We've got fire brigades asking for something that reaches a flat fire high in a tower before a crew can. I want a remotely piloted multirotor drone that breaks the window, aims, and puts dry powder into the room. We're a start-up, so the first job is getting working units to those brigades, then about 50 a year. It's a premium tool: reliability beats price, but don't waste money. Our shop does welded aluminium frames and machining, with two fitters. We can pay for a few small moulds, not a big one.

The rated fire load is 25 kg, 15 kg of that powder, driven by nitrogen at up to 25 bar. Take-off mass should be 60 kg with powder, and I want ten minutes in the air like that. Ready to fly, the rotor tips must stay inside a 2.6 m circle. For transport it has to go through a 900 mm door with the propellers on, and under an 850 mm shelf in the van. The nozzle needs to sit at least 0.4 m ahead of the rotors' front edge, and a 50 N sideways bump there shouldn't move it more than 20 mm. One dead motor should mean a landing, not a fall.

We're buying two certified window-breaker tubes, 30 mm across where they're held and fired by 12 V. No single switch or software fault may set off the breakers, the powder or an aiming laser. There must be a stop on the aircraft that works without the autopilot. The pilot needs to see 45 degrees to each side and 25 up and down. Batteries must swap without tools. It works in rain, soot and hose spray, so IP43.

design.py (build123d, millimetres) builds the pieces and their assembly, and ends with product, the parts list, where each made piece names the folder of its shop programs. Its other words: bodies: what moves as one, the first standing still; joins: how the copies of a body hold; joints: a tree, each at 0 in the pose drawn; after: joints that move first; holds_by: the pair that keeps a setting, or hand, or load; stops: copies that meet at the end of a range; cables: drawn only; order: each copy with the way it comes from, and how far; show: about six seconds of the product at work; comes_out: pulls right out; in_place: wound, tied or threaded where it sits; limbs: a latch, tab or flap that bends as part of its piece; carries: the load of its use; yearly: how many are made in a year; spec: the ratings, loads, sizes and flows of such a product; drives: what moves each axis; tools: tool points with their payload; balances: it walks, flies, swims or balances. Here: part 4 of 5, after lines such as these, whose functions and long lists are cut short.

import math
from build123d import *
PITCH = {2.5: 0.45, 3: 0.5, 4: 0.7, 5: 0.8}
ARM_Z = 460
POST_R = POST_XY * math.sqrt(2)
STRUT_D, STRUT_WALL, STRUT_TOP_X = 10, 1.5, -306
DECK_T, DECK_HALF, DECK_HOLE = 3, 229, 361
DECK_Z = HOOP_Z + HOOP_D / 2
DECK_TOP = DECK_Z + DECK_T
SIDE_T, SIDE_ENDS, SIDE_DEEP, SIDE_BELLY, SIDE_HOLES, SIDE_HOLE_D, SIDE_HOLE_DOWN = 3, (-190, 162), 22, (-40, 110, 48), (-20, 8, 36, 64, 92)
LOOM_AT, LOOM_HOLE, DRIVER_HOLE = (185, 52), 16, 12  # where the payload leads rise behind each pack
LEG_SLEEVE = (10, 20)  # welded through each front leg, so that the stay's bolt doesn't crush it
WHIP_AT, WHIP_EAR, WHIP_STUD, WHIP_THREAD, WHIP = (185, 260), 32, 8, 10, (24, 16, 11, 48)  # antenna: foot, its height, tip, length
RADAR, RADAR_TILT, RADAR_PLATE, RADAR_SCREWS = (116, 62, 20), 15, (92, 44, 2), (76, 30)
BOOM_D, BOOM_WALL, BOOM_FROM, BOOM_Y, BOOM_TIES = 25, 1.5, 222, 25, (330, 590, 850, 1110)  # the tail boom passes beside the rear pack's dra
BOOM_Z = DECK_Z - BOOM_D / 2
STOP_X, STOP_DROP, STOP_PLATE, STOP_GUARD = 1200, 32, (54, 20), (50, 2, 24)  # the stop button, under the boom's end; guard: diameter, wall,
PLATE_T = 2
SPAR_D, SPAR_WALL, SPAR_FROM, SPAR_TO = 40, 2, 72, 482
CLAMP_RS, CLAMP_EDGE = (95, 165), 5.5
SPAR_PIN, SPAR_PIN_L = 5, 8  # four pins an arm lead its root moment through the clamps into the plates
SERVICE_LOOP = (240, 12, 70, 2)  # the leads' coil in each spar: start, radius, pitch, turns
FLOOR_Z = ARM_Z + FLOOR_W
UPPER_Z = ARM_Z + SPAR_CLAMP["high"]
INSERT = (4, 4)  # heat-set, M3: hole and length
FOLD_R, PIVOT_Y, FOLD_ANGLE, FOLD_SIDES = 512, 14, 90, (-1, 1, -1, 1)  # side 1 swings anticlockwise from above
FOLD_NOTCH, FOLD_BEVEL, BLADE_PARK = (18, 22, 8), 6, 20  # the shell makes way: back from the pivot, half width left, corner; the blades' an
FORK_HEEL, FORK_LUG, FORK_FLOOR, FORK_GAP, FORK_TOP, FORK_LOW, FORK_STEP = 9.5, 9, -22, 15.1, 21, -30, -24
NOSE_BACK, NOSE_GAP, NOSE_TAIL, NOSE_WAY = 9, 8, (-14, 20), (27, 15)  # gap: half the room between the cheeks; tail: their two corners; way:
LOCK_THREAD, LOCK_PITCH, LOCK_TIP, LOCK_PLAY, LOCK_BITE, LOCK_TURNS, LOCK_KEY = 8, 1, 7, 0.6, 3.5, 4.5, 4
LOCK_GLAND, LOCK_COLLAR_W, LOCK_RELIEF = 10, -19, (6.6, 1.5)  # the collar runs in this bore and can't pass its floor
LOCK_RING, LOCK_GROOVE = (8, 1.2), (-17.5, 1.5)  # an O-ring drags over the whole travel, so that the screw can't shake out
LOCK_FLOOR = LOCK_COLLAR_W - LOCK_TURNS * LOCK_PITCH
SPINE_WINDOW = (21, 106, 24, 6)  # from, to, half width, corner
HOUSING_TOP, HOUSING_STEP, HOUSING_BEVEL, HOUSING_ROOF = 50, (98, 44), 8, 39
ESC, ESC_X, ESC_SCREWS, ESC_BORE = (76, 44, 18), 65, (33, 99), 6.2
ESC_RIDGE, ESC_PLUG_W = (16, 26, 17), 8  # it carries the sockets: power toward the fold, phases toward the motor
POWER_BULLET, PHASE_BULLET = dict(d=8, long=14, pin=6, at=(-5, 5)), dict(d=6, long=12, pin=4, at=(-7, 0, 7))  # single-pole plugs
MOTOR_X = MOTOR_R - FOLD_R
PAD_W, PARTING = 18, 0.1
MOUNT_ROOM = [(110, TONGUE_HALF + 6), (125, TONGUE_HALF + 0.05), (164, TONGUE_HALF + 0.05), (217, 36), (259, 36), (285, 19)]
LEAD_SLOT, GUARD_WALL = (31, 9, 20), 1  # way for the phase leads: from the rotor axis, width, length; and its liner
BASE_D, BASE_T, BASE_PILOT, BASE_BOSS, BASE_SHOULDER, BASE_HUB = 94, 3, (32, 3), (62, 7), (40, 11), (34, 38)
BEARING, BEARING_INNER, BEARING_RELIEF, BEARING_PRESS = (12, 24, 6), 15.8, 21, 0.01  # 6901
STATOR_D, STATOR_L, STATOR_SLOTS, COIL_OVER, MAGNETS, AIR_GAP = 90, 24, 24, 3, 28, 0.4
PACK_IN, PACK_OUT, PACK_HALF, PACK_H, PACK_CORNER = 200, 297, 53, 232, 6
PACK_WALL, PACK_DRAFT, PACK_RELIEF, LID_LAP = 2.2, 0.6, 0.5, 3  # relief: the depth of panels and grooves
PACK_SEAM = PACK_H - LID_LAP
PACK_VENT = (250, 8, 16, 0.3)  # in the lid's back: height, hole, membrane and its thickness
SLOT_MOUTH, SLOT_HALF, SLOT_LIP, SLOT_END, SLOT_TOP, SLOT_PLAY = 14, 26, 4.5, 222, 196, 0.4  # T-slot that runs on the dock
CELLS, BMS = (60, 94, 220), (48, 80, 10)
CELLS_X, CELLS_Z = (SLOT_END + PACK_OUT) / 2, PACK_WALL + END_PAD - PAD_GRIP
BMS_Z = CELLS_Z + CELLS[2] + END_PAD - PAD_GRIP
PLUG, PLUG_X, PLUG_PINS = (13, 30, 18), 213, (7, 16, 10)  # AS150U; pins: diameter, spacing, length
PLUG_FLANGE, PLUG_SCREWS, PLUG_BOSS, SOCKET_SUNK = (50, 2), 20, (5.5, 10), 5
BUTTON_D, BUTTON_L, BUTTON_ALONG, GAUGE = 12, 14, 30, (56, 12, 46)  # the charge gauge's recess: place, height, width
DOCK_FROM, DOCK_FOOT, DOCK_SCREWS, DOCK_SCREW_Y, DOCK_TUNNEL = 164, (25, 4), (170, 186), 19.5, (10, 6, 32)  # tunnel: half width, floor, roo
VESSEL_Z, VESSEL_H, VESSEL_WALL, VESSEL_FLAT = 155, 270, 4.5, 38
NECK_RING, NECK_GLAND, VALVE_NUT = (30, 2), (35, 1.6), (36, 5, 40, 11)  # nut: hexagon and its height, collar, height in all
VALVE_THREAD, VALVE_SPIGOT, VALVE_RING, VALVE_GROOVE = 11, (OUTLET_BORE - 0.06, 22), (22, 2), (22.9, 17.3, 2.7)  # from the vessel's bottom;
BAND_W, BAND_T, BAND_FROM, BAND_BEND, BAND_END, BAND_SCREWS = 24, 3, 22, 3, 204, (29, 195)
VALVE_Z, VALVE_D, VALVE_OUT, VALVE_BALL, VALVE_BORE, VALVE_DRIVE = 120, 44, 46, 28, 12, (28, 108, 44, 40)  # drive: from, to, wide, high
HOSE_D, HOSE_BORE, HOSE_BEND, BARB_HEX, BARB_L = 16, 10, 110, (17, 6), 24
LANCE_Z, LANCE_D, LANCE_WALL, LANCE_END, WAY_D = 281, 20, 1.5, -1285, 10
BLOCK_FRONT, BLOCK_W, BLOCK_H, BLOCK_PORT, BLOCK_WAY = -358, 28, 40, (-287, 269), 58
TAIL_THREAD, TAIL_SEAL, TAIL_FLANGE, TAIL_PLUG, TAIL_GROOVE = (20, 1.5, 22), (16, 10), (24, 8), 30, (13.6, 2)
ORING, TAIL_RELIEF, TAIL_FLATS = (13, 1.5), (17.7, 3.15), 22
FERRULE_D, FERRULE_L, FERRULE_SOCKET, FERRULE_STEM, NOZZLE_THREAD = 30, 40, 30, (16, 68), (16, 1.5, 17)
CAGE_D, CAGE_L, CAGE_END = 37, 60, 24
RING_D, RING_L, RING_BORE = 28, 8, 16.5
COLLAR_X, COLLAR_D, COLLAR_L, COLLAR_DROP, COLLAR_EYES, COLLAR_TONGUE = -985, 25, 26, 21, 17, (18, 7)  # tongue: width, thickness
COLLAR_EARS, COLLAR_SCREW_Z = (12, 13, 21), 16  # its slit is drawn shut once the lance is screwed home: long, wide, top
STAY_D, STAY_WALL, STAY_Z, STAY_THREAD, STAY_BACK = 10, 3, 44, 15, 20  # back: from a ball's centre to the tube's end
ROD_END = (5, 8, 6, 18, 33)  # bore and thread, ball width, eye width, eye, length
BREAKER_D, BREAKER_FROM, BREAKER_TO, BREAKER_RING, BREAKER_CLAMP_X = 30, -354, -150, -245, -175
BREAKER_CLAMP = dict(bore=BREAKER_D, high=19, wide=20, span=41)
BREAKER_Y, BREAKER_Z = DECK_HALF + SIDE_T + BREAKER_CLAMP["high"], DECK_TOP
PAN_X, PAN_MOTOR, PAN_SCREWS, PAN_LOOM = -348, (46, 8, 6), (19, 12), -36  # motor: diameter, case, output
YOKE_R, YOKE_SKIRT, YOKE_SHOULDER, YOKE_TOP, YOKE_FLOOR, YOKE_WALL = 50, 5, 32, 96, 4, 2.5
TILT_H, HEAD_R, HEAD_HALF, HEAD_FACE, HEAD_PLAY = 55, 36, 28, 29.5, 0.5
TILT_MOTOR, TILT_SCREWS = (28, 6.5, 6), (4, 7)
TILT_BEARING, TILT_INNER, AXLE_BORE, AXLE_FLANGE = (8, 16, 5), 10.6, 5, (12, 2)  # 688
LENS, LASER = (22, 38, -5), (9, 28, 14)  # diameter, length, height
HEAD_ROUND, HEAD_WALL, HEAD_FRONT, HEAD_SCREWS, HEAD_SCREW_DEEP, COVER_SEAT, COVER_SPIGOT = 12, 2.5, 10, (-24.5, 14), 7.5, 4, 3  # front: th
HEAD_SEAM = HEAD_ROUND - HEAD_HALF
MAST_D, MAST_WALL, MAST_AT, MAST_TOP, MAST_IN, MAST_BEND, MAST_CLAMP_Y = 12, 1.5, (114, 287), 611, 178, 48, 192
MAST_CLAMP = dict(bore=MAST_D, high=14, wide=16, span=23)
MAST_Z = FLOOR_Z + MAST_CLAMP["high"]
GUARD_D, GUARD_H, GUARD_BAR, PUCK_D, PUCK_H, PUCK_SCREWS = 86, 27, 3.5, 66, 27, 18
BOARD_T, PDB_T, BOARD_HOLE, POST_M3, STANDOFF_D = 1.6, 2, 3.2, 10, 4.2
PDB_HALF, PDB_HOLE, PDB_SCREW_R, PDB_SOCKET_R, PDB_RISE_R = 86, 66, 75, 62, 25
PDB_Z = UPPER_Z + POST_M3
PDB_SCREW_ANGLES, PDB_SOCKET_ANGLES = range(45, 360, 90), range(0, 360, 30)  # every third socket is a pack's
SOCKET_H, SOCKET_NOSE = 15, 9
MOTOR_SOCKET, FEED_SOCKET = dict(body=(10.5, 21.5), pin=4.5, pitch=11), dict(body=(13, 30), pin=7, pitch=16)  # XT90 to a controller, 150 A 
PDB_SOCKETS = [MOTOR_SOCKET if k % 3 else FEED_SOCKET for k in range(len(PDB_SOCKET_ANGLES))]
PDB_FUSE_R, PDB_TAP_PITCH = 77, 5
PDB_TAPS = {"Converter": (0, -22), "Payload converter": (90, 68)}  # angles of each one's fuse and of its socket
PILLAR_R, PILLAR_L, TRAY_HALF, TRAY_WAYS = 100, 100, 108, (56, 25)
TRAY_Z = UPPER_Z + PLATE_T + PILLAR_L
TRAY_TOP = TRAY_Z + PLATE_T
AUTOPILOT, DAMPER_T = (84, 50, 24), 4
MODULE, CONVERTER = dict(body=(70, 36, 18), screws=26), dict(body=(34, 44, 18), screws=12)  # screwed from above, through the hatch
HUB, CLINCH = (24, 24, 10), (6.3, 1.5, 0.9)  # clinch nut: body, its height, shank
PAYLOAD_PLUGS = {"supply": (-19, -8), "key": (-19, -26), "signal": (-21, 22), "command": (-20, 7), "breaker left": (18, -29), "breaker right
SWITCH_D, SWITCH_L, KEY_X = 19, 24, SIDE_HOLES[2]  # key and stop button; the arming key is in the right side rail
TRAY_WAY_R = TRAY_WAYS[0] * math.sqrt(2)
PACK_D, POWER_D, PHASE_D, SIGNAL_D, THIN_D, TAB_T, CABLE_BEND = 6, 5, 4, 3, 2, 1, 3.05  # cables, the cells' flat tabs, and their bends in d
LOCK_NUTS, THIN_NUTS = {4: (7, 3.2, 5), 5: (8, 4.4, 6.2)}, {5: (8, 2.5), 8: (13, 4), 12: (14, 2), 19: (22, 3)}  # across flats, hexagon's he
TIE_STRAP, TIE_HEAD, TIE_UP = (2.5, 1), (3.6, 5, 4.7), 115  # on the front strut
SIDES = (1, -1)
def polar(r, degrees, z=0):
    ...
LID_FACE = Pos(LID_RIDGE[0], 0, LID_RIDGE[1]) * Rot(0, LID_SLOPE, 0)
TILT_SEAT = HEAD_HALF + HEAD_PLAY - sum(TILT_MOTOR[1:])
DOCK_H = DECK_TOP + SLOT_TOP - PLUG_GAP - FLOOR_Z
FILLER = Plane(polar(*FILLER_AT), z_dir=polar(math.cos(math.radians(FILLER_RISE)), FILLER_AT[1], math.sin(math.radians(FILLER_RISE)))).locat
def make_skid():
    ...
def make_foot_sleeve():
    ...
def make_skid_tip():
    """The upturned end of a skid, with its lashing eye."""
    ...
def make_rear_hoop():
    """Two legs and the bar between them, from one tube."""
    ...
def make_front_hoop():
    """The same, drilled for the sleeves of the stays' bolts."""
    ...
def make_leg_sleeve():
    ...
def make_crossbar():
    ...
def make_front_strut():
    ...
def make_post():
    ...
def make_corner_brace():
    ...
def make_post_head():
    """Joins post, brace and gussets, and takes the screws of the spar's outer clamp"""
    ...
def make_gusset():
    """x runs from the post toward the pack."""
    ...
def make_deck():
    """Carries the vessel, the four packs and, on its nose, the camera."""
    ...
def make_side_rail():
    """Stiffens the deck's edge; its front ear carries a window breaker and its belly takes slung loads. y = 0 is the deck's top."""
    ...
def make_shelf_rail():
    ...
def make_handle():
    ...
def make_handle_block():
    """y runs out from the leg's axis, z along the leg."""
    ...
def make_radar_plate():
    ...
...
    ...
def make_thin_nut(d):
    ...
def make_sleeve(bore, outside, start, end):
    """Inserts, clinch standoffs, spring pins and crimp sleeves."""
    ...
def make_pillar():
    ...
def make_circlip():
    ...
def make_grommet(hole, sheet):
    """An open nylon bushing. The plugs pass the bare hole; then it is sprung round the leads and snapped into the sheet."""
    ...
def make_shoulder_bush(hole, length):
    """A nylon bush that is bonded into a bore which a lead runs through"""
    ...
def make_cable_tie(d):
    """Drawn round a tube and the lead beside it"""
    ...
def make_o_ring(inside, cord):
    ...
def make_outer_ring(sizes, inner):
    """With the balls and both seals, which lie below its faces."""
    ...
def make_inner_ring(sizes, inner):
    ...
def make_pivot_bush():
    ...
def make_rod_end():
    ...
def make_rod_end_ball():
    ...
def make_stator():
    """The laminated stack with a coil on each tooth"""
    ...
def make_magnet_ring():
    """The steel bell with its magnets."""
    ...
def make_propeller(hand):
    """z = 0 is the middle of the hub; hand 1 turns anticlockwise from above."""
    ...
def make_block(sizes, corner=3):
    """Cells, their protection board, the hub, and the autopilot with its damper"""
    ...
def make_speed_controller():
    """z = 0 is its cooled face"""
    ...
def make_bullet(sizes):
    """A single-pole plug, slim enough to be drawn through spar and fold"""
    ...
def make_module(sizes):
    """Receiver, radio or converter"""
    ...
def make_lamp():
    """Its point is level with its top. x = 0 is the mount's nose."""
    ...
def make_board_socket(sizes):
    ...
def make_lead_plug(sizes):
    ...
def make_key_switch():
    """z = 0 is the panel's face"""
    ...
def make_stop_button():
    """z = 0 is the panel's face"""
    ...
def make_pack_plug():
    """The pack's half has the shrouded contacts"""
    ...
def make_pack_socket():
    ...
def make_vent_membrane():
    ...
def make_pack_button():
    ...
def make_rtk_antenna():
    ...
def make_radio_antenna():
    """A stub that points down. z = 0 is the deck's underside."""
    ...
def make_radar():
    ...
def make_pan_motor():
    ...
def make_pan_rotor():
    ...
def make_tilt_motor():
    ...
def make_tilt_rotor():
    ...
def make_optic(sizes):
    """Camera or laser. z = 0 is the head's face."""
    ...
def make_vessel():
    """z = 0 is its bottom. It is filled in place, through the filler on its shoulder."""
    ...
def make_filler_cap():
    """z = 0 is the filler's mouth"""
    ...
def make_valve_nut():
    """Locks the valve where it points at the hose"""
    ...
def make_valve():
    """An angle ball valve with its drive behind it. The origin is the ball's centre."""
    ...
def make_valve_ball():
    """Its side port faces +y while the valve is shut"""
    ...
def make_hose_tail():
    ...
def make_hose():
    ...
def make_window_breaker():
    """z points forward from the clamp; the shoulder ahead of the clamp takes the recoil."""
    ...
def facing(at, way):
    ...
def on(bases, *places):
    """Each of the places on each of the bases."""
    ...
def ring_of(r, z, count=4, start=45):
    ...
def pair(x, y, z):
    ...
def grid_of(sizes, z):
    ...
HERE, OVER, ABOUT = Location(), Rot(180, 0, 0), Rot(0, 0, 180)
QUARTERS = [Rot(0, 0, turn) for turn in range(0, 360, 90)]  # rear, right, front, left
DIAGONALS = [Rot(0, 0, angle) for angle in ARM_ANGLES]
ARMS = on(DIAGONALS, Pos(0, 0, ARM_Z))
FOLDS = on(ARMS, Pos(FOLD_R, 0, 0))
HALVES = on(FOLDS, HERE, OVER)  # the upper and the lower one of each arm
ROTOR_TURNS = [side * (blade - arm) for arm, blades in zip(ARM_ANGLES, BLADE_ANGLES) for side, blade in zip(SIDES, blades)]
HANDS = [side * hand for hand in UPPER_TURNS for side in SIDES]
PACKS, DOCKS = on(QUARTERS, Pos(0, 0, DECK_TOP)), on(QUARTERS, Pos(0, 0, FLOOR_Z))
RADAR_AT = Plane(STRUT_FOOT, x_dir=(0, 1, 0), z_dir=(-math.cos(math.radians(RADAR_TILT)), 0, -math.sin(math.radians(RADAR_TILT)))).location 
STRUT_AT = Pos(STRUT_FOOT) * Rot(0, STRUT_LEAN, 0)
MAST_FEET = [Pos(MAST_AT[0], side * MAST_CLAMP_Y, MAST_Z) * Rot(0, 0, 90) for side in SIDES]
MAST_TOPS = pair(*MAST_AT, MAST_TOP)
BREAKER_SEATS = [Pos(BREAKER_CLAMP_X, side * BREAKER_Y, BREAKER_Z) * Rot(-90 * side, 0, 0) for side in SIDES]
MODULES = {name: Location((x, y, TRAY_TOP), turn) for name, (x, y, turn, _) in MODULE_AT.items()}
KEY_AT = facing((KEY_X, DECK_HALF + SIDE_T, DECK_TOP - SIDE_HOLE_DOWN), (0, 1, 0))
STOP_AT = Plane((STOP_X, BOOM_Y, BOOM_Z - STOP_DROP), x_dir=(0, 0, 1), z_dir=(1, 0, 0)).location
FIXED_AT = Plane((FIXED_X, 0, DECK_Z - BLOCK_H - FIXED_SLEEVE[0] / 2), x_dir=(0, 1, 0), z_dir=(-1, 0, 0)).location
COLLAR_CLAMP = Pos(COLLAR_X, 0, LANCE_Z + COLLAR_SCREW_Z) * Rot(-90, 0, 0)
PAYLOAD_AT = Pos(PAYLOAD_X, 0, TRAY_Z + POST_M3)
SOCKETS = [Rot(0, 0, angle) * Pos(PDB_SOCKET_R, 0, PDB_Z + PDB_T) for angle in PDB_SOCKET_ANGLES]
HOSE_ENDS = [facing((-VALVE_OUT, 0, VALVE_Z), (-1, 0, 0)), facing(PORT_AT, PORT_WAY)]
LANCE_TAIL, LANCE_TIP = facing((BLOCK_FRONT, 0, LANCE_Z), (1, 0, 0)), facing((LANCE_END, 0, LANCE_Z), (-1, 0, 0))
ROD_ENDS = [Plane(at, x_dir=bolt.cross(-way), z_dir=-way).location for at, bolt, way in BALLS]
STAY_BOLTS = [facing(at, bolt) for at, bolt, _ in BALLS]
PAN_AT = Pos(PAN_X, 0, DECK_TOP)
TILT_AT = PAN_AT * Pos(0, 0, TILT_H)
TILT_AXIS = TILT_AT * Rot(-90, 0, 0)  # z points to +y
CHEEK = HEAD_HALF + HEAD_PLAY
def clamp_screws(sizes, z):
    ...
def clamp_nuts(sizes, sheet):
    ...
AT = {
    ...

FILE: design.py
    "Pack plug": on(PACKS, Pos(PLUG_X, 0, SLOT_TOP)),
    "Plug screw": on(PACKS, *pair(PLUG_X, PLUG_SCREWS, SLOT_TOP + PLUG_BOSS[1] + PLUG_FLANGE[1])),
    "Pack button": on(PACKS, LID_FACE * Pos(BUTTON_ALONG, 0, 0)),
    "Button nut": on(PACKS, LID_FACE * Pos(BUTTON_ALONG, 0, -PACK_WALL) * OVER),
    "Vent membrane": on(PACKS, Pos(PACK_IN + PACK_WALL, 0, PACK_SEAM) * Rot(0, PACK_DRAFT, 0) * facing((0, 0, PACK_VENT[0] - PACK_SEAM), (1, 0, 0))),

    "Vessel": [Pos(0, 0, VESSEL_Z)],
    "Vessel band": on(QUARTERS, Pos(0, 0, VESSEL_Z)),
    "Vessel screw": on(ring_of(BAND_SCREWS[0], VESSEL_Z - BAND_T, start=0), OVER),
    "Band screw": on(ring_of(BAND_SCREWS[1], DECK_Z - BAND_T, start=0), OVER),
    "Band nut": ring_of(BAND_SCREWS[1], DECK_TOP, start=0),
    "Valve": [Pos(0, 0, VALVE_Z)],
    "Valve ball": [Pos(0, 0, VALVE_Z)],
    "Valve nut": [Pos(0, 0, VESSEL_Z - VALVE_NUT[3])],
    "Valve seal": [Pos(0, 0, VESSEL_Z + VALVE_GROOVE[1] + VALVE_GROOVE[2] / 2)],
    "Filler cap": [FILLER],
    "Filler seal": [FILLER * Pos(0, 0, -NECK_GLAND[1] / 2)],
    "Hose tail": HOSE_ENDS,
    "Hose clip": on(HOSE_ENDS, Pos(0, 0, BARB_HEX[1] + BARB_L / 2)),
    "Hose": [HERE],
    "Lance tail": [LANCE_TAIL],
    "Lance seal": [LANCE_TAIL * Pos(0, 0, TAIL_GROOVE_Z + TAIL_GROOVE[1] / 2)],
    "Lance": [LANCE_TAIL * Pos(0, 0, -TAIL_FLANGE[1]) * OVER],
    "Stay collar": [Pos(COLLAR_X, 0, LANCE_Z)],
    "Pinch screw": [COLLAR_CLAMP * Pos(0, 0, COLLAR_EARS[1] / 2)],

    "Pinch nut": [COLLAR_CLAMP * OVER * Pos(0, 0, COLLAR_EARS[1] / 2)],
    "Lance ferrule": [LANCE_TIP],
    "Nozzle cage": [LANCE_TIP * Pos(0, 0, FERRULE_NECK)],
    "Nozzle ring": [LANCE_TIP * Pos(0, 0, FERRULE_NECK + CAGE_L)],
    "Nozzle": [LANCE_TIP * Pos(0, 0, FERRULE_NECK + CAGE_L + RING_L)],
    "Lance stay": on(ROD_ENDS[::2], Pos(0, 0, -STAY_BACK) * OVER),
    "Rod end": ROD_ENDS,
    "Rod end ball": ROD_ENDS,
    "Jam nut": on(ROD_ENDS, Pos(0, 0, -STAY_BACK)),
    "Collar bolt": on(STAY_BOLTS[::2], Pos(0, 0, ROD_END[1] / 2 + COLLAR_TONGUE[1])),
    "Collar nut": on(STAY_BOLTS[::2], Pos(0, 0, -ROD_END[1] / 2) * OVER),
    "Leg bolt": on(STAY_BOLTS[1::2], Pos(0, 0, ROD_END[1] / 2)),
    "Leg nut": on(STAY_BOLTS[1::2], Pos(0, 0, -ROD_END[1] / 2 - LEG_SLEEVE[1]) * OVER),

    "Window breaker": on(BREAKER_SEATS, Rot(0, -90, 0)),
    "Breaker clamp": BREAKER_SEATS,
    "Breaker screw": on(BREAKER_SEATS, *clamp_screws(BREAKER_CLAMP, BREAKER_CLAMP["high"])),
    "Breaker nut": on(BREAKER_SEATS, *clamp_nuts(BREAKER_CLAMP, SIDE_T)),
    "Radar": [RADAR_AT * Pos(0, 0, RADAR_PLATE[2])],
    "Radar screw": on(on([RADAR_AT], *grid_of(RADAR_SCREWS, 0)), OVER),
    "Radio antenna": pair(*WHIP_AT, DECK_Z),
    "Antenna nut": pair(*WHIP_AT, DECK_TOP),
    "Mast": [place * turn for place, turn in zip(pair(*MAST_AT, MAST_Z), (HERE, ABOUT))],
    "Mast bush": [facing((MAST_AT[0], side * MAST_IN, MAST_Z), (0, -side, 0)) for side in SIDES],
    "Mast clamp": MAST_FEET,
    "Mast screw": on(MAST_FEET, *clamp_screws(MAST_CLAMP, MAST_CLAMP["high"])),
    "Mast nut": on(MAST_FEET, *clamp_nuts(MAST_CLAMP, PLATE_T)),
    "Antenna guard": MAST_TOPS,
    "RTK antenna": on(MAST_TOPS, Pos(0, 0, GUARD_BAR)),
    "Antenna screw": on(MAST_TOPS, *[Pos(side * PUCK_SCREWS, 0, 0) * OVER for side in SIDES]),

    "Pan motor": [PAN_AT * Rot(0, 0, 90)],
    "Pan motor screw": on(on([PAN_AT], *pair(0, PAN_SCREWS[0], -DECK_T)), OVER),
    "Pan rotor": [PAN_AT * Pos(0, 0, sum(PAN_MOTOR[1:])) * Rot(0, 0, 90) * OVER],
    "Gimbal yoke": [PAN_AT],
    "Yoke screw": on([PAN_AT], *pair(0, PAN_SCREWS[1], sum(PAN_MOTOR[1:]) + YOKE_FLOOR)),
    "Tilt rotor": [TILT_AXIS * Pos(0, 0, CHEEK) * OVER],
    "Tilt rotor screw": on([TILT_AXIS], *[Pos(side * TILT_SCREWS[1], 0, CHEEK + YOKE_WALL) for side in SIDES]),
    "Tilt axle": [TILT_AXIS * Pos(0, 0, -CHEEK - YOKE_WALL)],
    "Axle bush": [TILT_AXIS * Pos(0, 0, -CHEEK - YOKE_WALL - AXLE_FLANGE[1]) * OVER],
    "Tilt bearing inner ring": [TILT_AXIS * Pos(0, 0, -HEAD_HALF)],
    "Tilt bearing outer ring": [TILT_AXIS * Pos(0, 0, -HEAD_HALF)],
    "Camera head": [TILT_AT],
    "Head cover": [TILT_AT],
    "Cover screw": on([TILT_AT], *[facing((HEAD_SCREWS[0], HEAD_SEAM - COVER_SEAT, side * HEAD_SCREWS[1]), (0, -1, 0)) for side in SIDES]),
    "Tilt motor": [TILT_AXIS * Pos(0, 0, TILT_SEAT)],
    "Tilt motor screw": on([TILT_AXIS], *[Pos(side * TILT_SCREWS[0], 0, TILT_SEAT - YOKE_WALL) * OVER for side in SIDES]),
    "Camera": [TILT_AT * facing((-HEAD_FACE, 0, LENS[2]), (-1, 0, 0))],
    "Laser": [TILT_AT * facing((-HEAD_FACE, 0, LASER[2]), (-1, 0, 0))],
    "Fixed camera": [FIXED_AT],
}


if __name__ == "__main__":
    assembly = Compound(children=[
        *AT["Skid"] * make_skid(),  # Skid
        *AT["Foot sleeve"] * make_foot_sleeve(),  # Foot sleeve
        *AT["Skid tip"] * make_skid_tip(),  # Skid tip
        *AT["Front hoop"] * make_front_hoop(),  # Front hoop
        *AT["Rear hoop"] * make_rear_hoop(),  # Rear hoop
        *AT["Leg sleeve"] * make_leg_sleeve(),  # Leg sleeve
        *AT["Crossbar"] * make_crossbar(),  # Crossbar
        *AT["Front strut"] * make_front_strut(),  # Front strut
        *AT["Deck"] * make_deck(),  # Deck
        *AT["Side rail"] * make_side_rail(),  # Side rail
        *AT["Shelf rail"] * make_shelf_rail(),  # Shelf rail
        *AT["Handle"] * make_handle(),  # Handle
        *AT["Handle block"] * make_handle_block(),  # Handle block
        *AT["Lance block"] * make_lance_block(),  # Lance block
        *AT["Radar plate"] * make_radar_plate(),  # Radar plate
        *AT["Tail boom"] * make_tail_boom(),  # Tail boom
        *AT["Stop plate"] * make_stop_plate(),  # Stop plate
        *AT["Stop guard"] * make_stop_guard(),  # Stop guard
        *AT["Camera sleeve"] * make_camera_sleeve(),  # Camera sleeve
        *AT["Post"] * make_post(),  # Post
        *AT["Corner brace"] * make_corner_brace(),  # Corner brace
        *AT["Post head"] * make_post_head(),  # Post head
        *AT["Gusset"] * make_gusset(),  # Gusset
        *AT["Lower plate"] * make_lower_plate(),  # Lower plate
        *AT["Upper plate"] * make_upper_plate(),  # Upper plate
        *AT["Spar"] * make_spar(),  # Spar
        *AT["Spar clamp"] * make_spar_clamp(),  # Spar clamp
        *AT["Frame screw"] * make_cap_screw(4, 60),  # Frame screw
        *AT["Frame nut"] * make_lock_nut(4),  # Frame nut
        *AT["Post screw"] * make_cap_screw(4, 55),  # Post screw
        *AT["Spar pin"] * make_sleeve(0.6 * SPAR_PIN, SPAR_PIN, -SPAR_PIN_L, 0),  # Spar pin
        *AT["Pack dock"] * make_pack_dock(),  # Pack dock
        *AT["Dock socket"] * make_pack_socket(),  # Dock socket
        *AT["Socket screw"] * make_tapping_screw(),  # Socket screw
        *AT["Dock screw"] * make_cap_screw(4, 12),  # Dock screw
        *AT["Dock nut"] * make_lock_nut(4),  # Dock nut
        *AT["Pack hub"] * make_block(HUB),  # Pack hub
        *AT["Plate grommet"] * make_grommet(LOOM_HOLE, PLATE_T),  # Plate grommet
        *AT["Key switch"] * make_key_switch(),  # Key switch
        *AT["Key nut"] * make_thin_nut(SWITCH_D),  # Key nut
        *AT["Stop button"] * make_stop_button(),  # Stop button
        *AT["Stop nut"] * make_thin_nut(SWITCH_D),  # Stop nut
        *AT["Cable tie"] * make_cable_tie(STRUT_D),  # Cable tie
        *AT["Boom tie"] * make_cable_tie(BOOM_D),  # Boom tie
        *AT["Deck grommet"] * make_grommet(LOOM_HOLE, DECK_T),  # Deck grommet
        *AT["Standoff"] * make_sleeve(3, STANDOFF_D, 0, POST_M3),  # Standoff
        *AT["Board screw"] * make_button_screw(3, 6),  # Board screw
        *AT["Distribution board"] * make_distribution_board(),  # Distribution board
        *AT["Power socket"] * make_board_socket(MOTOR_SOCKET),  # Power socket
        *AT["Power plug"] * make_lead_plug(MOTOR_SOCKET),  # Power plug
        *AT["Feed socket"] * make_board_socket(FEED_SOCKET),  # Feed socket
        *AT["Feed plug"] * make_lead_plug(FEED_SOCKET),  # Feed plug
        *AT["Pillar"] * make_pillar(),  # Pillar
        *AT["Pillar screw"] * make_button_screw(4, 10),  # Pillar screw
        *AT["Tray"] * make_tray(),  # Tray
        *AT["Damper pad"] * make_block((*AUTOPILOT[:2], DAMPER_T)),  # Damper pad
        *AT["Autopilot"] * make_block(AUTOPILOT),  # Autopilot
        *AT["RTK receiver"] * make_module(MODULE),  # RTK receiver
        *AT["Radio"] * make_module(MODULE),  # Radio
        *AT["Converter"] * make_module(CONVERTER),  # Converter
        *AT["Payload converter"] * make_module(CONVERTER),  # Payload converter
        *AT["Module screw"] * make_button_screw(3, 25),  # Module screw
        *AT["Module nut"] * make_clinch_nut(),  # Module nut
        *AT["Tray grommet"] * make_grommet(TRAY_WAYS[1], PLATE_T),  # Tray grommet
        *AT["Payload board"] * make_payload_board(),  # Payload board
        *AT["Shell"] * make_shell(),  # Shell
        *AT["Shell block"] * make_shell_block(),  # Shell block
        *AT["Shell insert"] * make_sleeve(3, INSERT[0], -INSERT[1], 0),  # Shell insert
        *AT["Canopy boss"] * make_canopy_boss(),  # Canopy boss
        *AT["Shell screw"] * make_button_screw(3, 6),  # Shell screw
        *AT["Canopy insert"] * make_sleeve(3, INSERT[0], -INSERT[1], 0),  # Canopy insert
        *AT["Canopy"] * make_canopy(),  # Canopy
        *AT["Hatch gasket"] * make_hatch_gasket(),  # Hatch gasket
        *AT["Canopy screw"] * make_button_screw(3, 10),  # Canopy screw
        *AT["Fold fork"] * make_fold_fork(),  # Fold fork
        *AT["Fork liner"] * make_fork_liner(),  # Fork liner
        *AT["Nose liner"] * make_nose_liner(),  # Nose liner
        *AT["Fork screw"] * make_button_screw(4, 8),  # Fork screw
        *AT["Pivot pin"] * make_pivot_pin(),  # Pivot pin
        *AT["Pivot screw"] * make_button_screw(5, 10),  # Pivot screw
        *AT["Pivot bush"] * make_pivot_bush(),  # Pivot bush
        *AT["Lock screw"] * make_lock_screw(),  # Lock screw
        *AT["Lock ring"] * make_o_ring(*LOCK_RING),  # Lock ring
        *AT["Spine"] * make_spine(),  # Spine
        *AT["Controller housing"] * make_controller_housing(),  # Controller housing
        *AT["Housing screw"] * make_cap_screw(4, 55),  # Housing screw
        *AT["Speed controller"] * make_speed_controller(),  # Speed controller
        *AT["Controller screw"] * make_button_screw(3, 8),  # Controller screw
        *AT["Controller plug"] * make_bullet(POWER_BULLET),  # Controller plug
        *AT["Phase plug"] * make_bullet(PHASE_BULLET),  # Phase plug
        *AT["Motor mount"] * make_motor_mount(),  # Motor mount
        *AT["Mount screw"] * make_cap_screw(4, 40),  # Mount screw
        *AT["Nose screw"] * make_cap_screw(4, 20),  # Nose screw
        *AT["Lamp"] * make_lamp(),  # Lamp
        *AT["Motor base"] * make_motor_base(),  # Motor base
        *AT["Motor screw"] * make_cap_screw(4, 10),  # Motor screw
        *AT["Lead guard"] * make_lead_guard(),  # Lead guard
        *AT["Stator"] * make_stator(),  # Stator
        *AT["Motor bearing outer ring"] * make_outer_ring(BEARING, BEARING_INNER),  # Motor bearing outer ring
        *AT["Motor bearing inner ring"] * make_inner_ring(BEARING, BEARING_INNER),  # Motor bearing inner ring
        *AT["Rotor cap"] * make_rotor_cap(),  # Rotor cap
        *AT["Magnet ring"] * make_magnet_ring(),  # Magnet ring
        *AT["Rotor shaft"] * make_rotor_shaft(),  # Rotor shaft
        *AT["Circlip"] * make_circlip(),  # Circlip
        *AT["Anticlockwise propeller"] * make_propeller(1),  # Anticlockwise propeller
        *AT["Clockwise propeller"] * make_propeller(-1),  # Clockwise propeller
        *AT["Propeller washer"] * make_propeller_washer(),  # Propeller washer
        *AT["Propeller screw"] * make_button_screw(4, 16),  # Propeller screw
        *AT["Pack case"] * make_pack_case(),  # Pack case
        *AT["Pack lid"] * make_pack_lid(),  # Pack lid
        *AT["Cells"] * make_block(CELLS),  # Cells
        *AT["Cell pad"] * make_cell_pad(),  # Cell pad
        *AT["Edge pad"] * make_edge_pad(),  # Edge pad
        *AT["End pad"] * make_end_pad(),  # End pad
        *AT["Protection board"] * make_block(BMS),  # Protection board
        *AT["Pack plug"] * make_pack_plug(),  # Pack plug
        *AT["Plug screw"] * make_tapping_screw(),  # Plug screw
        *AT["Pack button"] * make_pack_button(),  # Pack button
        *AT["Button nut"] * make_thin_nut(BUTTON_D),  # Button nut
        *AT["Vent membrane"] * make_vent_membrane(),  # Vent membrane
        *AT["Vessel"] * make_vessel(),  # Vessel
        *AT["Vessel band"] * make_vessel_band(),  # Vessel band
        *AT["Vessel screw"] * make_button_screw(5, 10),  # Vessel screw
        *AT["Band screw"] * make_button_screw(4, 12),  # Band screw
        *AT["Band nut"] * make_lock_nut(4),  # Band nut
        *AT["Valve"] * make_valve(),  # Valve
        *AT["Valve ball"] * make_valve_ball(),  # Valve ball
        *AT["Valve nut"] * make_valve_nut(),  # Valve nut
        *AT["Valve seal"] * make_o_ring(*VALVE_RING),  # Valve seal
        *AT["Filler cap"] * make_filler_cap(),  # Filler cap
        *AT["Filler seal"] * make_o_ring(*NECK_RING),  # Filler seal
        *AT["Hose tail"] * make_hose_tail(),  # Hose tail
        *AT["Hose clip"] * make_sleeve(HOSE_D, HOSE_D + 1.6, -4, 4),  # Hose clip
        *AT["Hose"] * make_hose(),  # Hose
        *AT["Lance tail"] * make_lance_tail(),  # Lance tail
        *AT["Lance seal"] * make_o_ring(*ORING),  # Lance seal
        *AT["Lance"] * make_lance(),  # Lance
        *AT["Stay collar"] * make_stay_collar(),  # Stay collar
        *AT["Pinch screw"] * make_cap_screw(4, 20),  # Pinch screw
        *AT["Pinch nut"] * make_lock_nut(4),  # Pinch nut
        *AT["Lance ferrule"] * make_lance_ferrule(),  # Lance ferrule
        *AT["Nozzle cage"] * make_nozzle_cage(),  # Nozzle cage
        *AT["Nozzle ring"] * make_nozzle_ring(),  # Nozzle ring
        *AT["Nozzle"] * make_nozzle(),  # Nozzle
        *AT["Lance stay"] * make_lance_stay(),  # Lance stay
        *AT["Rod end"] * make_rod_end(),  # Rod end
        *AT["Rod end ball"] * make_rod_end_ball(),  # Rod end ball
        *AT["Jam nut"] * make_thin_nut(5),  # Jam nut
        *AT["Collar bolt"] * make_cap_screw(5, 25),  # Collar bolt
        *AT["Collar nut"] * make_lock_nut(5),  # Collar nut
        *AT["Leg bolt"] * make_cap_screw(5, 35),  # Leg bolt
        *AT["Leg nut"] * make_lock_nut(5),  # Leg nut
        *AT["Window breaker"] * make_window_breaker(),  # Window breaker
        *AT["Breaker clamp"] * make_breaker_clamp(),  # Breaker clamp
        *AT["Breaker screw"] * make_cap_screw(4, 50),  # Breaker screw
        *AT["Breaker nut"] * make_lock_nut(4),  # Breaker nut
        *AT["Radar"] * make_radar(),  # Radar
        *AT["Radar screw"] * make_button_screw(4, 8),  # Radar screw
        *AT["Radio antenna"] * make_radio_antenna(),  # Radio antenna
        *AT["Antenna nut"] * make_thin_nut(WHIP_STUD),  # Antenna nut
        *AT["Mast"] * make_mast(),  # Mast
        *AT["Mast bush"] * make_shoulder_bush(MAST_D - 2 * MAST_WALL, 6),  # Mast bush
        *AT["Mast clamp"] * make_mast_clamp(),  # Mast clamp
        *AT["Mast screw"] * make_cap_screw(4, 40),  # Mast screw
        *AT["Mast nut"] * make_lock_nut(4),  # Mast nut
        *AT["Antenna guard"] * make_antenna_guard(),  # Antenna guard
        *AT["RTK antenna"] * make_rtk_antenna(),  # RTK antenna
        *AT["Antenna screw"] * make_button_screw(3, 8),  # Antenna screw
        *AT["Pan motor"] * make_pan_motor(),  # Pan motor
        *AT["Pan motor screw"] * make_button_screw(3, 8),  # Pan motor screw
        *AT["Pan rotor"] * make_pan_rotor(),  # Pan rotor
        *AT["Gimbal yoke"] * make_gimbal_yoke(),  # Gimbal yoke
        *AT["Yoke screw"] * make_countersunk_screw(3, 8),  # Yoke screw
        *AT["Tilt rotor"] * make_tilt_rotor(),  # Tilt rotor
        *AT["Tilt rotor screw"] * make_button_screw(2.5, 6),  # Tilt rotor screw
        *AT["Tilt axle"] * make_tilt_axle(),  # Tilt axle
        *AT["Axle bush"] * make_shoulder_bush(AXLE_BORE, 10),  # Axle bush
        *AT["Tilt bearing inner ring"] * make_inner_ring(TILT_BEARING, TILT_INNER),  # Tilt bearing inner ring
        *AT["Tilt bearing outer ring"] * make_outer_ring(TILT_BEARING, TILT_INNER),  # Tilt bearing outer ring
        *AT["Camera head"] * make_camera_head(),  # Camera head
        *AT["Head cover"] * make_head_cover(),  # Head cover
        *AT["Cover screw"] * make_cap_screw(3, 10),  # Cover screw
        *AT["Tilt motor"] * make_tilt_motor(),  # Tilt motor
        *AT["Tilt motor screw"] * make_button_screw(2.5, 6),  # Tilt motor screw
        *AT["Camera"] * make_optic(LENS),  # Camera
        *AT["Laser"] * make_optic(LASER),  # Laser
        *AT["Fixed camera"] * make_optic(LENS),  # Fixed camera
    ])


# ---- Words for the product's lists

def copies(name, k=0, of=1):
    """The names of a piece's copies, or of the k-th of several equal shares of them."""
    each = len(AT[name]) // of
    return [f"{name}-{k * each + i + 1}" for i in range(each)]


def share(k, of, *names):
    return [copy for name in names for copy in copies(name, k, of)]


def xyz(vector):
    return [round(value, 4) for value in vector]


def point(place, *at):
    return xyz((place * Pos(*at)).position)


def way(place, along):
    return xyz((place * Pos(along)).position - place.position)


def thread(male, d, pitch, start, end):
    return {"male": male, "d": d, "pitch": pitch, "from": xyz(start), "to": xyz(end)}


def tapped_at(places, d, depth):
    return [thread(False, d, PITCH[d], at, Vector(at) + Vector(0, 0, depth)) for at in places]


def made(material, finish, *names, **more):
    return {name: {"folder": name.lower().replace(" ", "_"), "material": material, "finish": finish, **more} for name in names}


def standard(size, *names):
    return {name: {"bought": size} for name in names}


def bought(what, material, finish, grams, **more):
    return {"bought": what, "material": material, "finish": finish, "grams": grams, **more}


def joined(how, many, few):
    """Joins each copy of one piece to the copy of another that it belongs to."""
    many, few = (copies(names) if isinstance(names, str) else names for names in (many, few))
    return [[copy, few[i * len(few) // len(many)], how] for i, copy in enumerate(many)]


def fit(name, travel, along=(0, 0, 1), k=0, of=1, group=False):
    """The steps that bring a piece's copies in along a line of their own; with group, what was built on them."""
    steps, each = {}, len(AT[name]) // of
    for copy, place in zip(copies(name, k, of), AT[name][k * each:]):
        steps.setdefault(tuple(way(place, along)), []).append(f"@{copy.lower()}" if group else copy)
    return [{"put": put, "from": list(source), "travel": travel} for source, names in steps.items() for put in ([[n] for n in names] if group else [names])]


def built_on(name, k, *parts):
    """A group on the k-th copy of a piece. Each part is (name, travel), with a direction and the word for a group where it needs them."""
    of, first = len(AT[name]), copies(name)[k]
    steps = [step for part, travel, *more in parts for step in fit(part, travel, *more[:1], k=k, of=of, group=len(more) > 1)]
    return {"group": first.lower(), "steps": [{"put": [first]}, *steps]}


def lead(d, finish, *runs):
    """A cable whose corners are rounded to more than three diameters. Each run is (body, place, corners)."""
    corners = [(body, (place * Pos(at)).position) for body, place, points in runs for at in points]
    ways = [(b - a).normalized() for (_, a), (_, b) in zip(corners, corners[1:])]
    through = [(*corners[0], ways[0])]
    for (body, at), before, after in zip(corners[1:], ways, ways[1:]):
        reach = CABLE_BEND * d * math.tan(math.radians(before.get_angle(after) / 2))
        through += [(body, at - before * reach, before), (body, at + after * reach, after)] if reach > 0.2 else [(body, at, after)]
    return {"d": d, "finish": finish, "through": [[body, xyz(at), xyz(heading)] for body, at, heading in (*through, (*corners[-1], ways[-1]))]}


def fixed(*corners, place=HERE):
    return "frame", place, corners


X, Y, Z, NX, NY, NZ = (1, 0, 0), (0, 1, 0), (0, 0, 1), (-1, 0, 0), (0, -1, 0), (0, 0, -1)
ARM_NAMES = ("rear right", "front right", "front left", "rear left")
HOOP_NAMES = ["Front hoop-1", "Rear hoop-1"]
ROTOR_NAMES = [f"{arm} {level} rotor" for arm in ARM_NAMES for level in ("upper", "lower")]
PROPELLERS = [f"{'Anticlockwise' if hand > 0 else 'Clockwise'} propeller-{i // 2 + 1}" for i, hand in enumerate(HANDS)]
PARKED = [(-level * FOLD_SIDES[i // 2] * BLADE_PARK - turn + 90) % 180 - 90 for i, (level, turn) in enumerate(zip(SIDES * 4, ROTOR_TURNS))]  # turns each propeller to 20 degrees off its arm for folding
PACK_NAMES = ("rear", "right", "front", "left")
ALLOY, STRONG_ALLOY, STAINLESS = "aluminium 6061-T6", "aluminium 7075-T6", "stainless steel 303"
RED, DARK, ANODISED, GOLD, BLACK = "#c8141b paint", "#333335 paint", "#2d2d30 anodised aluminium", "#d9bd3c anodised aluminium", "black plastic"
POLES = ((1, "red rubber"), (-1, "black rubber"))
SIGNAL = "black rubber"


# ---- Cable runs

def service_loop(y, w):
    """Two loose turns inside the spar, which pay out the 22 that folding draws."""
    start, radius, pitch, turns = SERVICE_LOOP
    coil = [polar(radius, math.degrees(math.atan2(w, y)) + 60 * step, start + pitch * step / 6) for step in range(6 * turns + 1)]
    return [(start - 40, y, w), *[(at.Z, at.X, at.Y) for at in coil], (start + pitch * turns + 40, y, w)]


def arm_leads(k):
    """Power and CAN run in one braided sleeve through the spar and the fold, and plug into both controllers; the stators' leads come through the tongue and plug in opposite"""
    arm, underside, leads = f"{ARM_NAMES[k]} arm", HOUSING_ROOF - ESC[2], []
    start, end = SPINE_WINDOW[:2]
    power, phase = ESC_X - ESC_RIDGE[0] / 2 - POWER_BULLET["long"], ESC_X + ESC_RIDGE[0] / 2 + PHASE_BULLET["long"]
    for i, level in zip((2 * k, 2 * k + 1), SIDES):
        socket = 3 * k + 1 + i % 2
        for pole, colour in POLES:
            y, plug = 3 * pole * level, POWER_BULLET["at"][1] * pole * level
            leads.append(lead(POWER_D, colour, *riser(socket, pole, ARM_Z + 3 * level), fixed((CLAMP_RS[0], 3 * pole, 3 * level), *service_loop(3 * pole, 3 * level), place=ARMS[k]),
                              fixed((FORK_FLOOR, 3 * pole, 3 * level), place=FOLDS[k]), (arm, HALVES[i], [(NOSE_BACK, y, 3), (start + 4, y, 3), (power - 5, plug, ESC_PLUG_W), (power, plug, ESC_PLUG_W)])))
        for plug, (y, w) in zip(PHASE_BULLET["at"], ((-4.4, 2.5), (0, 5.2), (4.4, 2.5))):
            slot = MOTOR_X - LEAD_SLOT[0]
            leads.append(lead(PHASE_D, SIGNAL, (arm, HALVES[i], [(phase, plug, ESC_PLUG_W), (phase + 4, plug, ESC_PLUG_W), (end - 3, y, w), (slot, y, w), (slot, y, PAD_W + BASE_SHOULDER[1] - COIL_OVER)])))
    top, y, beside = TRAY_TOP + DAMPER_T + AUTOPILOT[2], -8 * FOLD_SIDES[k], -FOLD_SIDES[k] * (ESC_RIDGE[1] / 2 + SIGNAL_D)
    leads.append(lead(SIGNAL_D, SIGNAL, fixed((26, 0, top), (26, 0, top + 12), (TRAY_WAY_R, 0, top + 12), (TRAY_WAY_R, 0, TRAY_Z - 18), (14, y, TRAY_Z - 18), (14, y, ARM_Z), place=DIAGONALS[k]),
                      fixed(*service_loop(y, 0), place=ARMS[k]), fixed((FORK_FLOOR, y, 0), place=FOLDS[k]),
                      (arm, FOLDS[k], [(NOSE_BACK, y, 0), (start + 5, y, 0), (start + 16, beside, 0), (start + 30, beside, 0), (start + 30, beside, -underside)])))
    leads.append(lead(SIGNAL_D, SIGNAL, (arm, FOLDS[k], [(ESC_X, beside, -underside), (ESC_X, beside, underside)])))
    leads.append(lead(THIN_D, SIGNAL, (arm, FOLDS[k], [(phase, beside, underside), (phase, beside, 0), (end - 5, 0, 0), (MOUNT_ROOM[-1][0] - 2, 0, 0)])))
    return leads


def riser(socket, pole, floor):
    """From a plug on the distribution board over to the board's centre hole, and down through it."""
    y, top, angle = pole * PDB_SOCKETS[socket]["pitch"] / 2, 2 * SOCKET_H, PDB_SOCKET_ANGLES[socket] + pole * 7.5
    return fixed((0, y, top), (0, y, top + 21), place=SOCKETS[socket]), fixed(polar(PDB_RISE_R, angle, PDB_Z + PDB_T + top + 21), polar(PDB_RISE_R, angle, floor))


def pack_leads(k):
    """From the dock, power to the board and signals to the hub. In the pack: power, signals, the cells' tabs, their flat balance and thermistor lead, and the button."""
    seat, tunnel, board, edge = DOCK_H - PLUG[2], sum(DOCK_TUNNEL[1:]) / 2, BMS_Z + BMS[2] / 2, CELLS[0] / 2 - 2
    inside = lambda *corners: (f"{PACK_NAMES[k]} pack", PACKS[k], corners)
    to_plug = lambda y: inside((CELLS_X - BMS[0] / 2, y, board), (PLUG_X - 1, y, board), (PLUG_X - 1, y, SLOT_TOP + PLUG[2]))
    from_cells = lambda side, y: inside((CELLS_X + side * edge, y, CELLS_Z + CELLS[2]), (CELLS_X + side * edge, y, board), (CELLS_X + side * BMS[0] / 2, y, board))
    button = [(LID_FACE * Pos(BUTTON_ALONG, 0, -deep)).position for deep in (BUTTON_L, BUTTON_L + 8)]
    leads = [lead(PACK_D, colour, *riser(3 * k, pole, FLOOR_Z + tunnel), fixed((CLAMP_RS[0], 5 * pole, tunnel), (PLUG_X, 5 * pole, tunnel), (PLUG_X, 5 * pole, seat), place=DOCKS[k])) for pole, colour in POLES]
    leads.append(lead(THIN_D, SIGNAL, fixed((PLUG_X, 0, seat), (PLUG_X, 0, tunnel), (CLAMP_RS[0], 0, tunnel), (SPAR_FROM, 0, HUB[2] / 2), (HUB[0] / 2, 0, HUB[2] / 2), place=DOCKS[k])))
    leads += [cable for pole, colour in POLES for cable in (lead(PACK_D, colour, to_plug(8 * pole)), lead(TAB_T, colour, from_cells(-1, 24 * pole)))]
    return [*leads, lead(THIN_D, SIGNAL, to_plug(0)), lead(TAB_T, SIGNAL, from_cells(1, 0)), lead(THIN_D, SIGNAL, inside(*button, (button[1].X, 0, board + BMS[2] / 2)))]


def link(start, end, d=None):
    """A short lead between two sockets on the tray."""
    top = TRAY_TOP + DAMPER_T + AUTOPILOT[2] + 11
    return lead(d or SIGNAL_D, SIGNAL, fixed(start, (*start[:2], top), (*end[:2], top), end))


def down_from(start, through, quarter, shift):
    """From a socket on the tray down through one of its holes, and out through the grommet behind a pack."""
    top, hole = TRAY_TOP + DAMPER_T + AUTOPILOT[2] + 8, (through[0] * TRAY_WAYS[0] + 2 * shift[0], through[1] * TRAY_WAYS[0] + 2 * shift[1])
    x, y, _ = point(QUARTERS[quarter], LOOM_AT[0] + shift[0], LOOM_AT[1] + shift[1], 0)
    return [start, (*start[:2], top), (*hole, top), (*hole, TRAY_Z - 28), (x * 0.9, y * 0.9, UPPER_Z + 26), (x, y, UPPER_Z + 8), (x, y, DECK_TOP + 14)]

def payload_leads():
    plug = {name: point(PAYLOAD_AT, *at, BOARD_T) for name, at in PAYLOAD_PLUGS.items()}
    port = lambda name, x, y=0: point(MODULES[name], x, y, MODULE["body"][2])
    pilot = lambda x, y: (x, y, TRAY_TOP + DAMPER_T + AUTOPILOT[2])
    low, under, top = DECK_TOP + 14, DECK_Z - 30, TRAY_TOP + DAMPER_T + AUTOPILOT[2] + 8
    leads = [link(port("Converter", 0, 10), pilot(34, -10)), link(port("Converter", -8, 16), port("Radio", 16, 10)), link(port("Payload converter", 0, 10), pilot(34, 10)), link(port("Payload converter", -8, 16), plug["supply"]),
             link(pilot(-34, 10), plug["signal"]), link(port("Radio", -8, -10), plug["command"]), link(port("RTK receiver", -16), pilot(-6, 16)), link(port("Radio", -16), pilot(-6, -16))]
    for name, (_, angle) in PDB_TAPS.items():
        for pole, colour in POLES:
            pad, start, hole = point(Rot(0, 0, angle), PDB_FUSE_R, pole * PDB_TAP_PITCH / 2, PDB_Z + PDB_T), port(name, 5 * pole, -16), (TRAY_WAYS[0] + 2 * pole + 3, math.copysign(TRAY_WAYS[0] - 5, angle))
            leads.append(lead(SIGNAL_D, colour, fixed(pad, (*pad[:2], TRAY_Z - 36), (*hole, TRAY_Z - 16), (*hole, top), (*start[:2], top), start)))
    start, hole = pilot(-34, -8), (-TRAY_WAYS[0] + 6, TRAY_WAYS[0] - 2)
    leads.append(lead(THIN_D, SIGNAL, fixed(start, (*start[:2], top), (*hole, top), (*hole, TRAY_Z - 24), (0, 0, TRAY_Z - 24), (0, 0, FLOOR_Z + HUB[2]))))
    to_rail = lambda place: [point(place, 0, 0, -SWITCH_L - back) for back in (18, 0)]
    run = down_from(plug["key"], (-1, 1), 1, (3, 0))[:-1]
    leads.append(lead(SIGNAL_D, SIGNAL, fixed(*run, (*run[-1][:2], KEY_AT.position.Z), *to_rail(KEY_AT))))
    x, y, below = LOOM_AT[0], LOOM_AT[1] - 3.5, BOOM_Z - (BOOM_D + SIGNAL_D) / 2
    run = [point(DOCKS[0], *at) for at in ((HUB[0] / 2, 6, HUB[2] / 2), (SPAR_FROM, 16, HUB[2] / 2), (x - 16, y, 16), (x, y, 16), (x, y, below - FLOOR_Z))]
    leads.append(lead(SIGNAL_D, SIGNAL, fixed(*run, (BOOM_FROM + 20, BOOM_Y, below), (STOP_X - 80, BOOM_Y, below), *to_rail(STOP_AT))))
    for side, name in zip(SIDES, ("breaker right", "breaker left")):
        run = down_from(plug[name], (-1, side), 2 - side, (0, 1.7))
        leads.append(lead(SIGNAL_D, SIGNAL, fixed(*run, (-100, side * 190, low), (BREAKER_TO + 34, side * BREAKER_Y, low), (BREAKER_TO + 14, side * BREAKER_Y, BREAKER_Z), (BREAKER_TO, side * BREAKER_Y, BREAKER_Z))))
        run, stub = down_from(port("Radio", 20 * side, -10), (side, -1) if side < 0 else (1, 1), 2 - side, (0, -1.7)), (WHIP_AT[0], side * WHIP_AT[1])
        leads.append(lead(SIGNAL_D, SIGNAL, fixed(*run, (120, side * 191, low), (*stub, low + 8), (*stub, DECK_Z + WHIP_THREAD))))
        start, hole, (x, y) = port("RTK receiver", 16, 8 * side), (TRAY_WAYS[0] - 4, side * (TRAY_WAYS[0] + 5)), MAST_AT
        leads.append(lead(SIGNAL_D, SIGNAL, fixed(start, (*start[:2], top), (*hole, top), (*hole, TRAY_Z - 24), (x, side * (MAST_IN - 14), UPPER_Z + 30), (x, side * (MAST_IN - 14), MAST_Z),
                                                 *[(x, side * (y - MAST_BEND + MAST_BEND * math.sin(a)), MAST_Z + MAST_BEND - MAST_BEND * math.cos(a)) for a in (k * math.pi / 8 for k in range(5))], (x, side * y, MAST_TOP + GUARD_BAR))))
    run = down_from(plug["valve"], (1, -1), 0, (0, 0))[:-1]
    leads.append(lead(SIGNAL_D, SIGNAL, fixed(*run, (*LOOM_AT, VESSEL_Z + 60), (VALVE_DRIVE[1] + 30, 0, VALVE_Z), (VALVE_DRIVE[1], 0, VALVE_Z))))
    for start, shift, side in ((plug["gimbal"], (1.6, 1.6), -1), (port("Radio", -20, 10), (1.6, -1.6), 1), (plug["laser"], (-1.6, 1.6), 0)):  # gimbal, video and laser
        run = down_from(start, (-1, -1), 2, shift)[:-1]
        x, y, level = PAN_X + 1.7 * side, PAN_LOOM + (1 if side else -1.9), under + 3 * side
        leads.append(lead(SIGNAL_D, SIGNAL, fixed(*run, (*run[-1][:2], level), (x, y, level), (x, y, DECK_TOP + 6), (x, -PAN_MOTOR[0] / 2, DECK_TOP + 6))))
    run = down_from(plug["radar"], (-1, -1), 2, (-1.6, -1.6))[:-1]
    radar = [point(RADAR_AT, -16, y, RADAR_PLATE[2] + RADAR[2] / 2) for y in (-RADAR[1] / 2 - 20, -RADAR[1] / 2)]
    tied = [point(STRUT_AT, 0, -(STRUT_D + SIGNAL_D) / 2, TIE_UP + up) for up in (20, -20)]
    leads.append(lead(SIGNAL_D, SIGNAL, fixed(*run, (*run[-1][:2], under - 8), (STRUT_TOP_X + 10, -20, under - 20), *tied, *radar)))
    run = down_from(port("Radio", 0, 10), (-1, -1), 2, (-4.4, 0))[:-1]  # the fixed camera's, past the front strut
    leads.append(lead(SIGNAL_D, SIGNAL, fixed(*run, (*run[-1][:2], under - 17), *[point(FIXED_AT, -9, 0, -LENS[1] - back) for back in (24, 0)])))
    rise, seat = -CHEEK - YOKE_WALL - 12, PAN_MOTOR[1] + PAN_MOTOR[2] / 2
    leads.append(lead(SIGNAL_D, SIGNAL, ("pan", PAN_AT, [(0, -PAN_MOTOR[0] / 2, seat), (0, rise, seat), (0, rise, TILT_H)]), ("tilt", TILT_AT, [(0, -LENS[0] / 2 - 5, 0), (0, -LENS[0] / 2 + 1, 0)])))
    tail = lambda sizes: sizes[1] - HEAD_FACE
    leads.append(lead(THIN_D, SIGNAL, ("tilt", TILT_AT, [(tail(LENS), 0, LENS[2]), (tail(LENS) + 9, 0, LENS[2]), (tail(LENS) + 9, 0, LASER[2]), (tail(LASER), 0, LASER[2])])))
    leads.append(lead(SIGNAL_D, SIGNAL, ("tilt", TILT_AT, [(0, LENS[0] / 2, LENS[2] - 2), (0, TILT_SEAT, LENS[2] - 2)])))
    return leads


def bearing_in(name, k, source, travel):
    return {"put": [f"{name} outer ring-{k}", f"{name} inner ring-{k}"], "from": way(AT[f"{name} outer ring"][k - 1], source), "travel": travel}


def motor_groups(i):
    """A rotor, its motor, the half mount that takes it, and the housing with its controller."""
    motor = built_on("Motor base", i, ("Stator", 40))
    motor["steps"] += [bearing_in("Motor bearing", 2 * i + 1, NZ, 12), bearing_in("Motor bearing", 2 * i + 2, Z, 12), *fit("Rotor cap", 60, Z, i, 8, True), *fit("Circlip", 8, NZ, i, 8)]
    return [built_on("Rotor cap", i, ("Rotor shaft", 60), ("Magnet ring", 20, NZ)), motor, built_on("Motor mount", i, ("Motor base", 20, Z, "group"), ("Motor screw", 20), ("Lead guard", 20, NZ)),
            built_on("Controller housing", i, ("Speed controller", 45, NZ), ("Controller screw", 15), ("Controller plug", 10), ("Phase plug", 10))]


def arm_groups(k):
    arm = built_on("Spine", k, ("Pivot bush", 15))
    arm["steps"] += [{"put": copies("Nose liner", k, 4), "path": [way(FOLDS[k], (35, 0, 0)), [0, 0, 40]]}]
    arm["steps"] += [*fit("Motor mount", 30, Z, 2 * k + 1, 8, True), *fit("Lamp", 20, Z, k, 4), *fit("Motor mount", 30, Z, 2 * k, 8, True), *fit("Mount screw", 45, Z, k, 4), *fit("Nose screw", 30, Z, k, 4)]
    spar = built_on("Spar", k, ("Fold fork", 45, X, "group"), ("Fork screw", 10))
    spar["steps"] += [all_from(way(ARMS[k], NX), POST_R, [clamp]) for clamp in copies("Spar clamp", k, 4)[::-1]]
    return [*motor_groups(2 * k), *motor_groups(2 * k + 1), arm, built_on("Lock screw", k, ("Lock ring", 12)), built_on("Fold fork", k, ("Fork liner", 60), ("Lock screw", 55, Z, "group")), spar]


def all_from(source, travel, names):
    return {"put": names, "from": list(source), "travel": travel}


def show_step(seconds, **moves):
    names = {"lock": [f"{arm} lock" for arm in ARM_NAMES], "fold": [f"{arm} fold" for arm in ARM_NAMES], "rotors": ROTOR_NAMES}
    move = {}
    for joint, to in moves.items():
        move.update(zip(names.get(joint, [joint]), to if isinstance(to, list) else [to] * 8))
    return {"move": move, "seconds": seconds}


def spun(turns):
    return [parked + side * hand * 360 * turns for parked, hand, side in zip(PARKED, HANDS, SIDES * 4)]


product = {
    "name": "Coaxial eight-rotor dry-powder fire-fighting drone",
    "yearly": 50,
    "pieces": {
        **made(ALLOY, RED, "Skid", "Front hoop", "Rear hoop", "Leg sleeve", "Crossbar", "Front strut", "Deck", "Side rail", "Shelf rail", "Handle", "Handle block", "Radar plate", "Post", "Corner brace", "Post head", "Lance stay", "Mast",
               "Tail boom", "Stop plate", "Stop guard", "Camera sleeve"),
        **made(ALLOY, RED, "Lance block", threads=[thread(False, *TAIL_THREAD[:2], (BLOCK_FRONT, 0, LANCE_Z), (BLOCK_FRONT + TAIL_THREAD[2] + 1, 0, LANCE_Z))]),
        **made(ALLOY, DARK, "Gusset"),
        **made(ALLOY, RED, "Lower plate"),
        **made(ALLOY, "aluminium", "Upper plate", "Tray", "Spar", "Spar clamp", "Mast clamp"),
        **made(ALLOY, ANODISED, "Breaker clamp", "Controller housing", "Motor base", "Rotor cap", "Propeller washer", "Lance", "Tilt axle", "Camera head"),
        **made(STRONG_ALLOY, ANODISED, "Motor mount"),
        **made(STRONG_ALLOY, "#c8141b anodised aluminium", "Spine"),
        **made(STRONG_ALLOY, "#c8141b anodised aluminium", "Fold fork", threads=[thread(False, LOCK_THREAD, LOCK_PITCH, (0, 0, FORK_LOW), (0, 0, LOCK_FLOOR))]),
        **made(STAINLESS, "stainless steel", "Pivot pin", "Rotor shaft"),
        **made(STAINLESS, "stainless steel", "Lock screw", threads=[thread(True, LOCK_THREAD, LOCK_PITCH, (0, 0, FORK_LOW), (0, 0, LOCK_COLLAR_W - LOCK_RELIEF[1]))]),
        **made(ALLOY, ANODISED, "Lance tail", threads=[thread(True, *TAIL_THREAD[:2], (0, 0, TAIL_RELIEF[1]), (0, 0, TAIL_THREAD[2]))]),
        **made(ALLOY, GOLD, "Lance ferrule", threads=[thread(True, *NOZZLE_THREAD[:2], (0, 0, FERRULE_TIP - NOZZLE_THREAD[2]), (0, 0, FERRULE_TIP))]),
        **made(ALLOY, GOLD, "Nozzle ring"),
        **made(ALLOY, ANODISED, "Nozzle", threads=[thread(False, *NOZZLE_THREAD[:2], (0, 0, 0), (0, 0, NOZZLE_THREAD[2] + 2.5))]),
        **made("aluminium 5052-H32", RED, "Vessel band"),
        **made("PC-ABS V0", RED, "Shell"),
        **made("PC-ABS V0", BLACK, "Shell block", "Canopy boss"),
        **made("PA12", RED, "Canopy"),
        **made("aluminium A356", RED, "Skid tip"),
        **made("PA12", BLACK, "Lead guard", "Fork liner", "Nose liner"),
        **made("PA12", DARK, "Pack dock", "Nozzle cage", "Stay collar", "Gimbal yoke", "Head cover"),
        **made("PC-ABS V0", "#333335 plastic", "Pack case", "Pack lid"),
        **made("PA12", "#b9b4ab paint", "Antenna guard"),
        **made("rubber EPDM", "black rubber", "Foot sleeve"),
        **made("foam", "dark grey foam", "Cell pad", "Edge pad", "End pad", "Hatch gasket"),
        **made("FR4", "green plastic", "Distribution board", "Payload board"),

        **standard("ISO4762 M3x10", "Cover screw"),
        **standard("ISO4762 M4x10", "Motor screw"),
        **standard("ISO4762 M4x12", "Dock screw"),
        **standard("ISO4762 M4x20", "Nose screw", "Pinch screw"),
        **standard("ISO4762 M4x40", "Mount screw", "Mast screw"),
        **standard("ISO4762 M4x50", "Breaker screw"),
        **standard("ISO4762 M4x55", "Post screw", "Housing screw"),
        **standard("ISO4762 M4x60", "Frame screw"),
        **standard("ISO4762 M5x25", "Collar bolt"),
        **standard("ISO4762 M5x35", "Leg bolt"),
        **standard("ISO7380 M2.5x6", "Tilt rotor screw", "Tilt motor screw"),
        **standard("ISO7380 M3x6", "Board screw", "Shell screw"),
        **standard("ISO7380 M3x8", "Controller screw", "Antenna screw", "Pan motor screw"),
        **standard("ISO7380 M3x10", "Canopy screw"),
        **standard("ISO7380 M3x25", "Module screw"),
        **standard("ISO7380 M4x8", "Fork screw", "Radar screw"),
        **standard("ISO7380 M4x10", "Pillar screw"),
        **standard("ISO7380 M4x12", "Band screw"),
        **standard("ISO7380 M4x16", "Propeller screw"),
        **standard("ISO7380 M5x10", "Pivot screw", "Vessel screw"),
        **standard("ISO10642 M3x8", "Yoke screw"),
        **standard("TAPPING 2.9x9.5", "Socket screw", "Plug screw"),
        **standard("ISO10511 M4", "Frame nut", "Dock nut", "Band nut", "Breaker nut", "Mast nut", "Pinch nut"),
        **standard("ISO7040 M5", "Collar nut", "Leg nut"),
        **standard("ISO4035 M5", "Jam nut"),
        **standard("ISO4035 M8", "Antenna nut"),
        **standard("INSERT M3x4", "Canopy insert", "Shell insert"),
        **standard("CLINCH M3", "Module nut"),
        **standard("STANDOFF M3x10", "Standoff"),
        **standard("BEARING 6901", "Motor bearing outer ring", "Motor bearing inner ring"),
        **standard("BEARING 688", "Tilt bearing outer ring", "Tilt bearing inner ring"),
        **standard("ORING 13x1.5", "Lance seal"),
        **standard("ORING 8x1.2", "Lock ring"),
        **standard("ORING 22x2", "Valve seal"),
        **standard("ORING 30x2", "Filler seal"),
        "Circlip": bought("shaft circlip DIN 471 12 x 1, groove 11.5 x 1.1", "spring steel", "blackened steel", 0.5, flexible=True),
        "Spar pin": bought("slotted spring pin ISO 8752 5 x 8, heavy duty, 17.54 kN", "spring steel", "blackened steel", 0.75),
        "Pivot bush": bought("flanged plain bush 8 x 10 x 5.5, flange 15, steel-backed with a PTFE lining", "bronze", "bronze", 2),
        "Plate grommet": bought("open snap bushing for a 16 mm hole, bore 12, 2 mm panel", "PA6", BLACK, 0.6, flexible=True),
        "Deck grommet": bought("open snap bushing for a 16 mm hole, bore 12, 3 mm panel", "PA6", BLACK, 0.6, flexible=True),
        "Tray grommet": bought("open snap bushing for a 25 mm hole, bore 21, 2 mm panel", "PA6", BLACK, 1, flexible=True),
        "Mast bush": bought("nylon cable bush for a 9 mm bore, 6 long", "PA6", BLACK, 0.2),
        "Axle bush": bought("nylon cable bush for a 5 mm bore, 10 long", "PA6", BLACK, 0.1),
        "Pillar": bought("aluminium round spacer M4 x 100, tapped at both ends, outside 8", ALLOY, "aluminium", 13, threads=[*tapped_at([(0, 0, 0)], 4, 12), *tapped_at([(0, 0, PILLAR_L)], 4, -12)]),
        **{name: bought(f"panel nut M{d} x {pitch}", "brass", "nickel", grams, threads=[thread(False, d, pitch, (0, 0, 0), (0, 0, THIN_NUTS[d][1]))]) for name, d, pitch, grams in (
            ("Button nut", BUTTON_D, 0.75, 1), ("Key nut", SWITCH_D, 1, 3), ("Stop nut", SWITCH_D, 1, 3))},
        "Cable tie": bought("cable tie 2.5 x 100, nylon, 80 N", "pa66", BLACK, 0.3, flexible=True),
        "Boom tie": bought("cable tie 2.5 x 160, nylon, 80 N", "pa66", BLACK, 0.4, flexible=True),
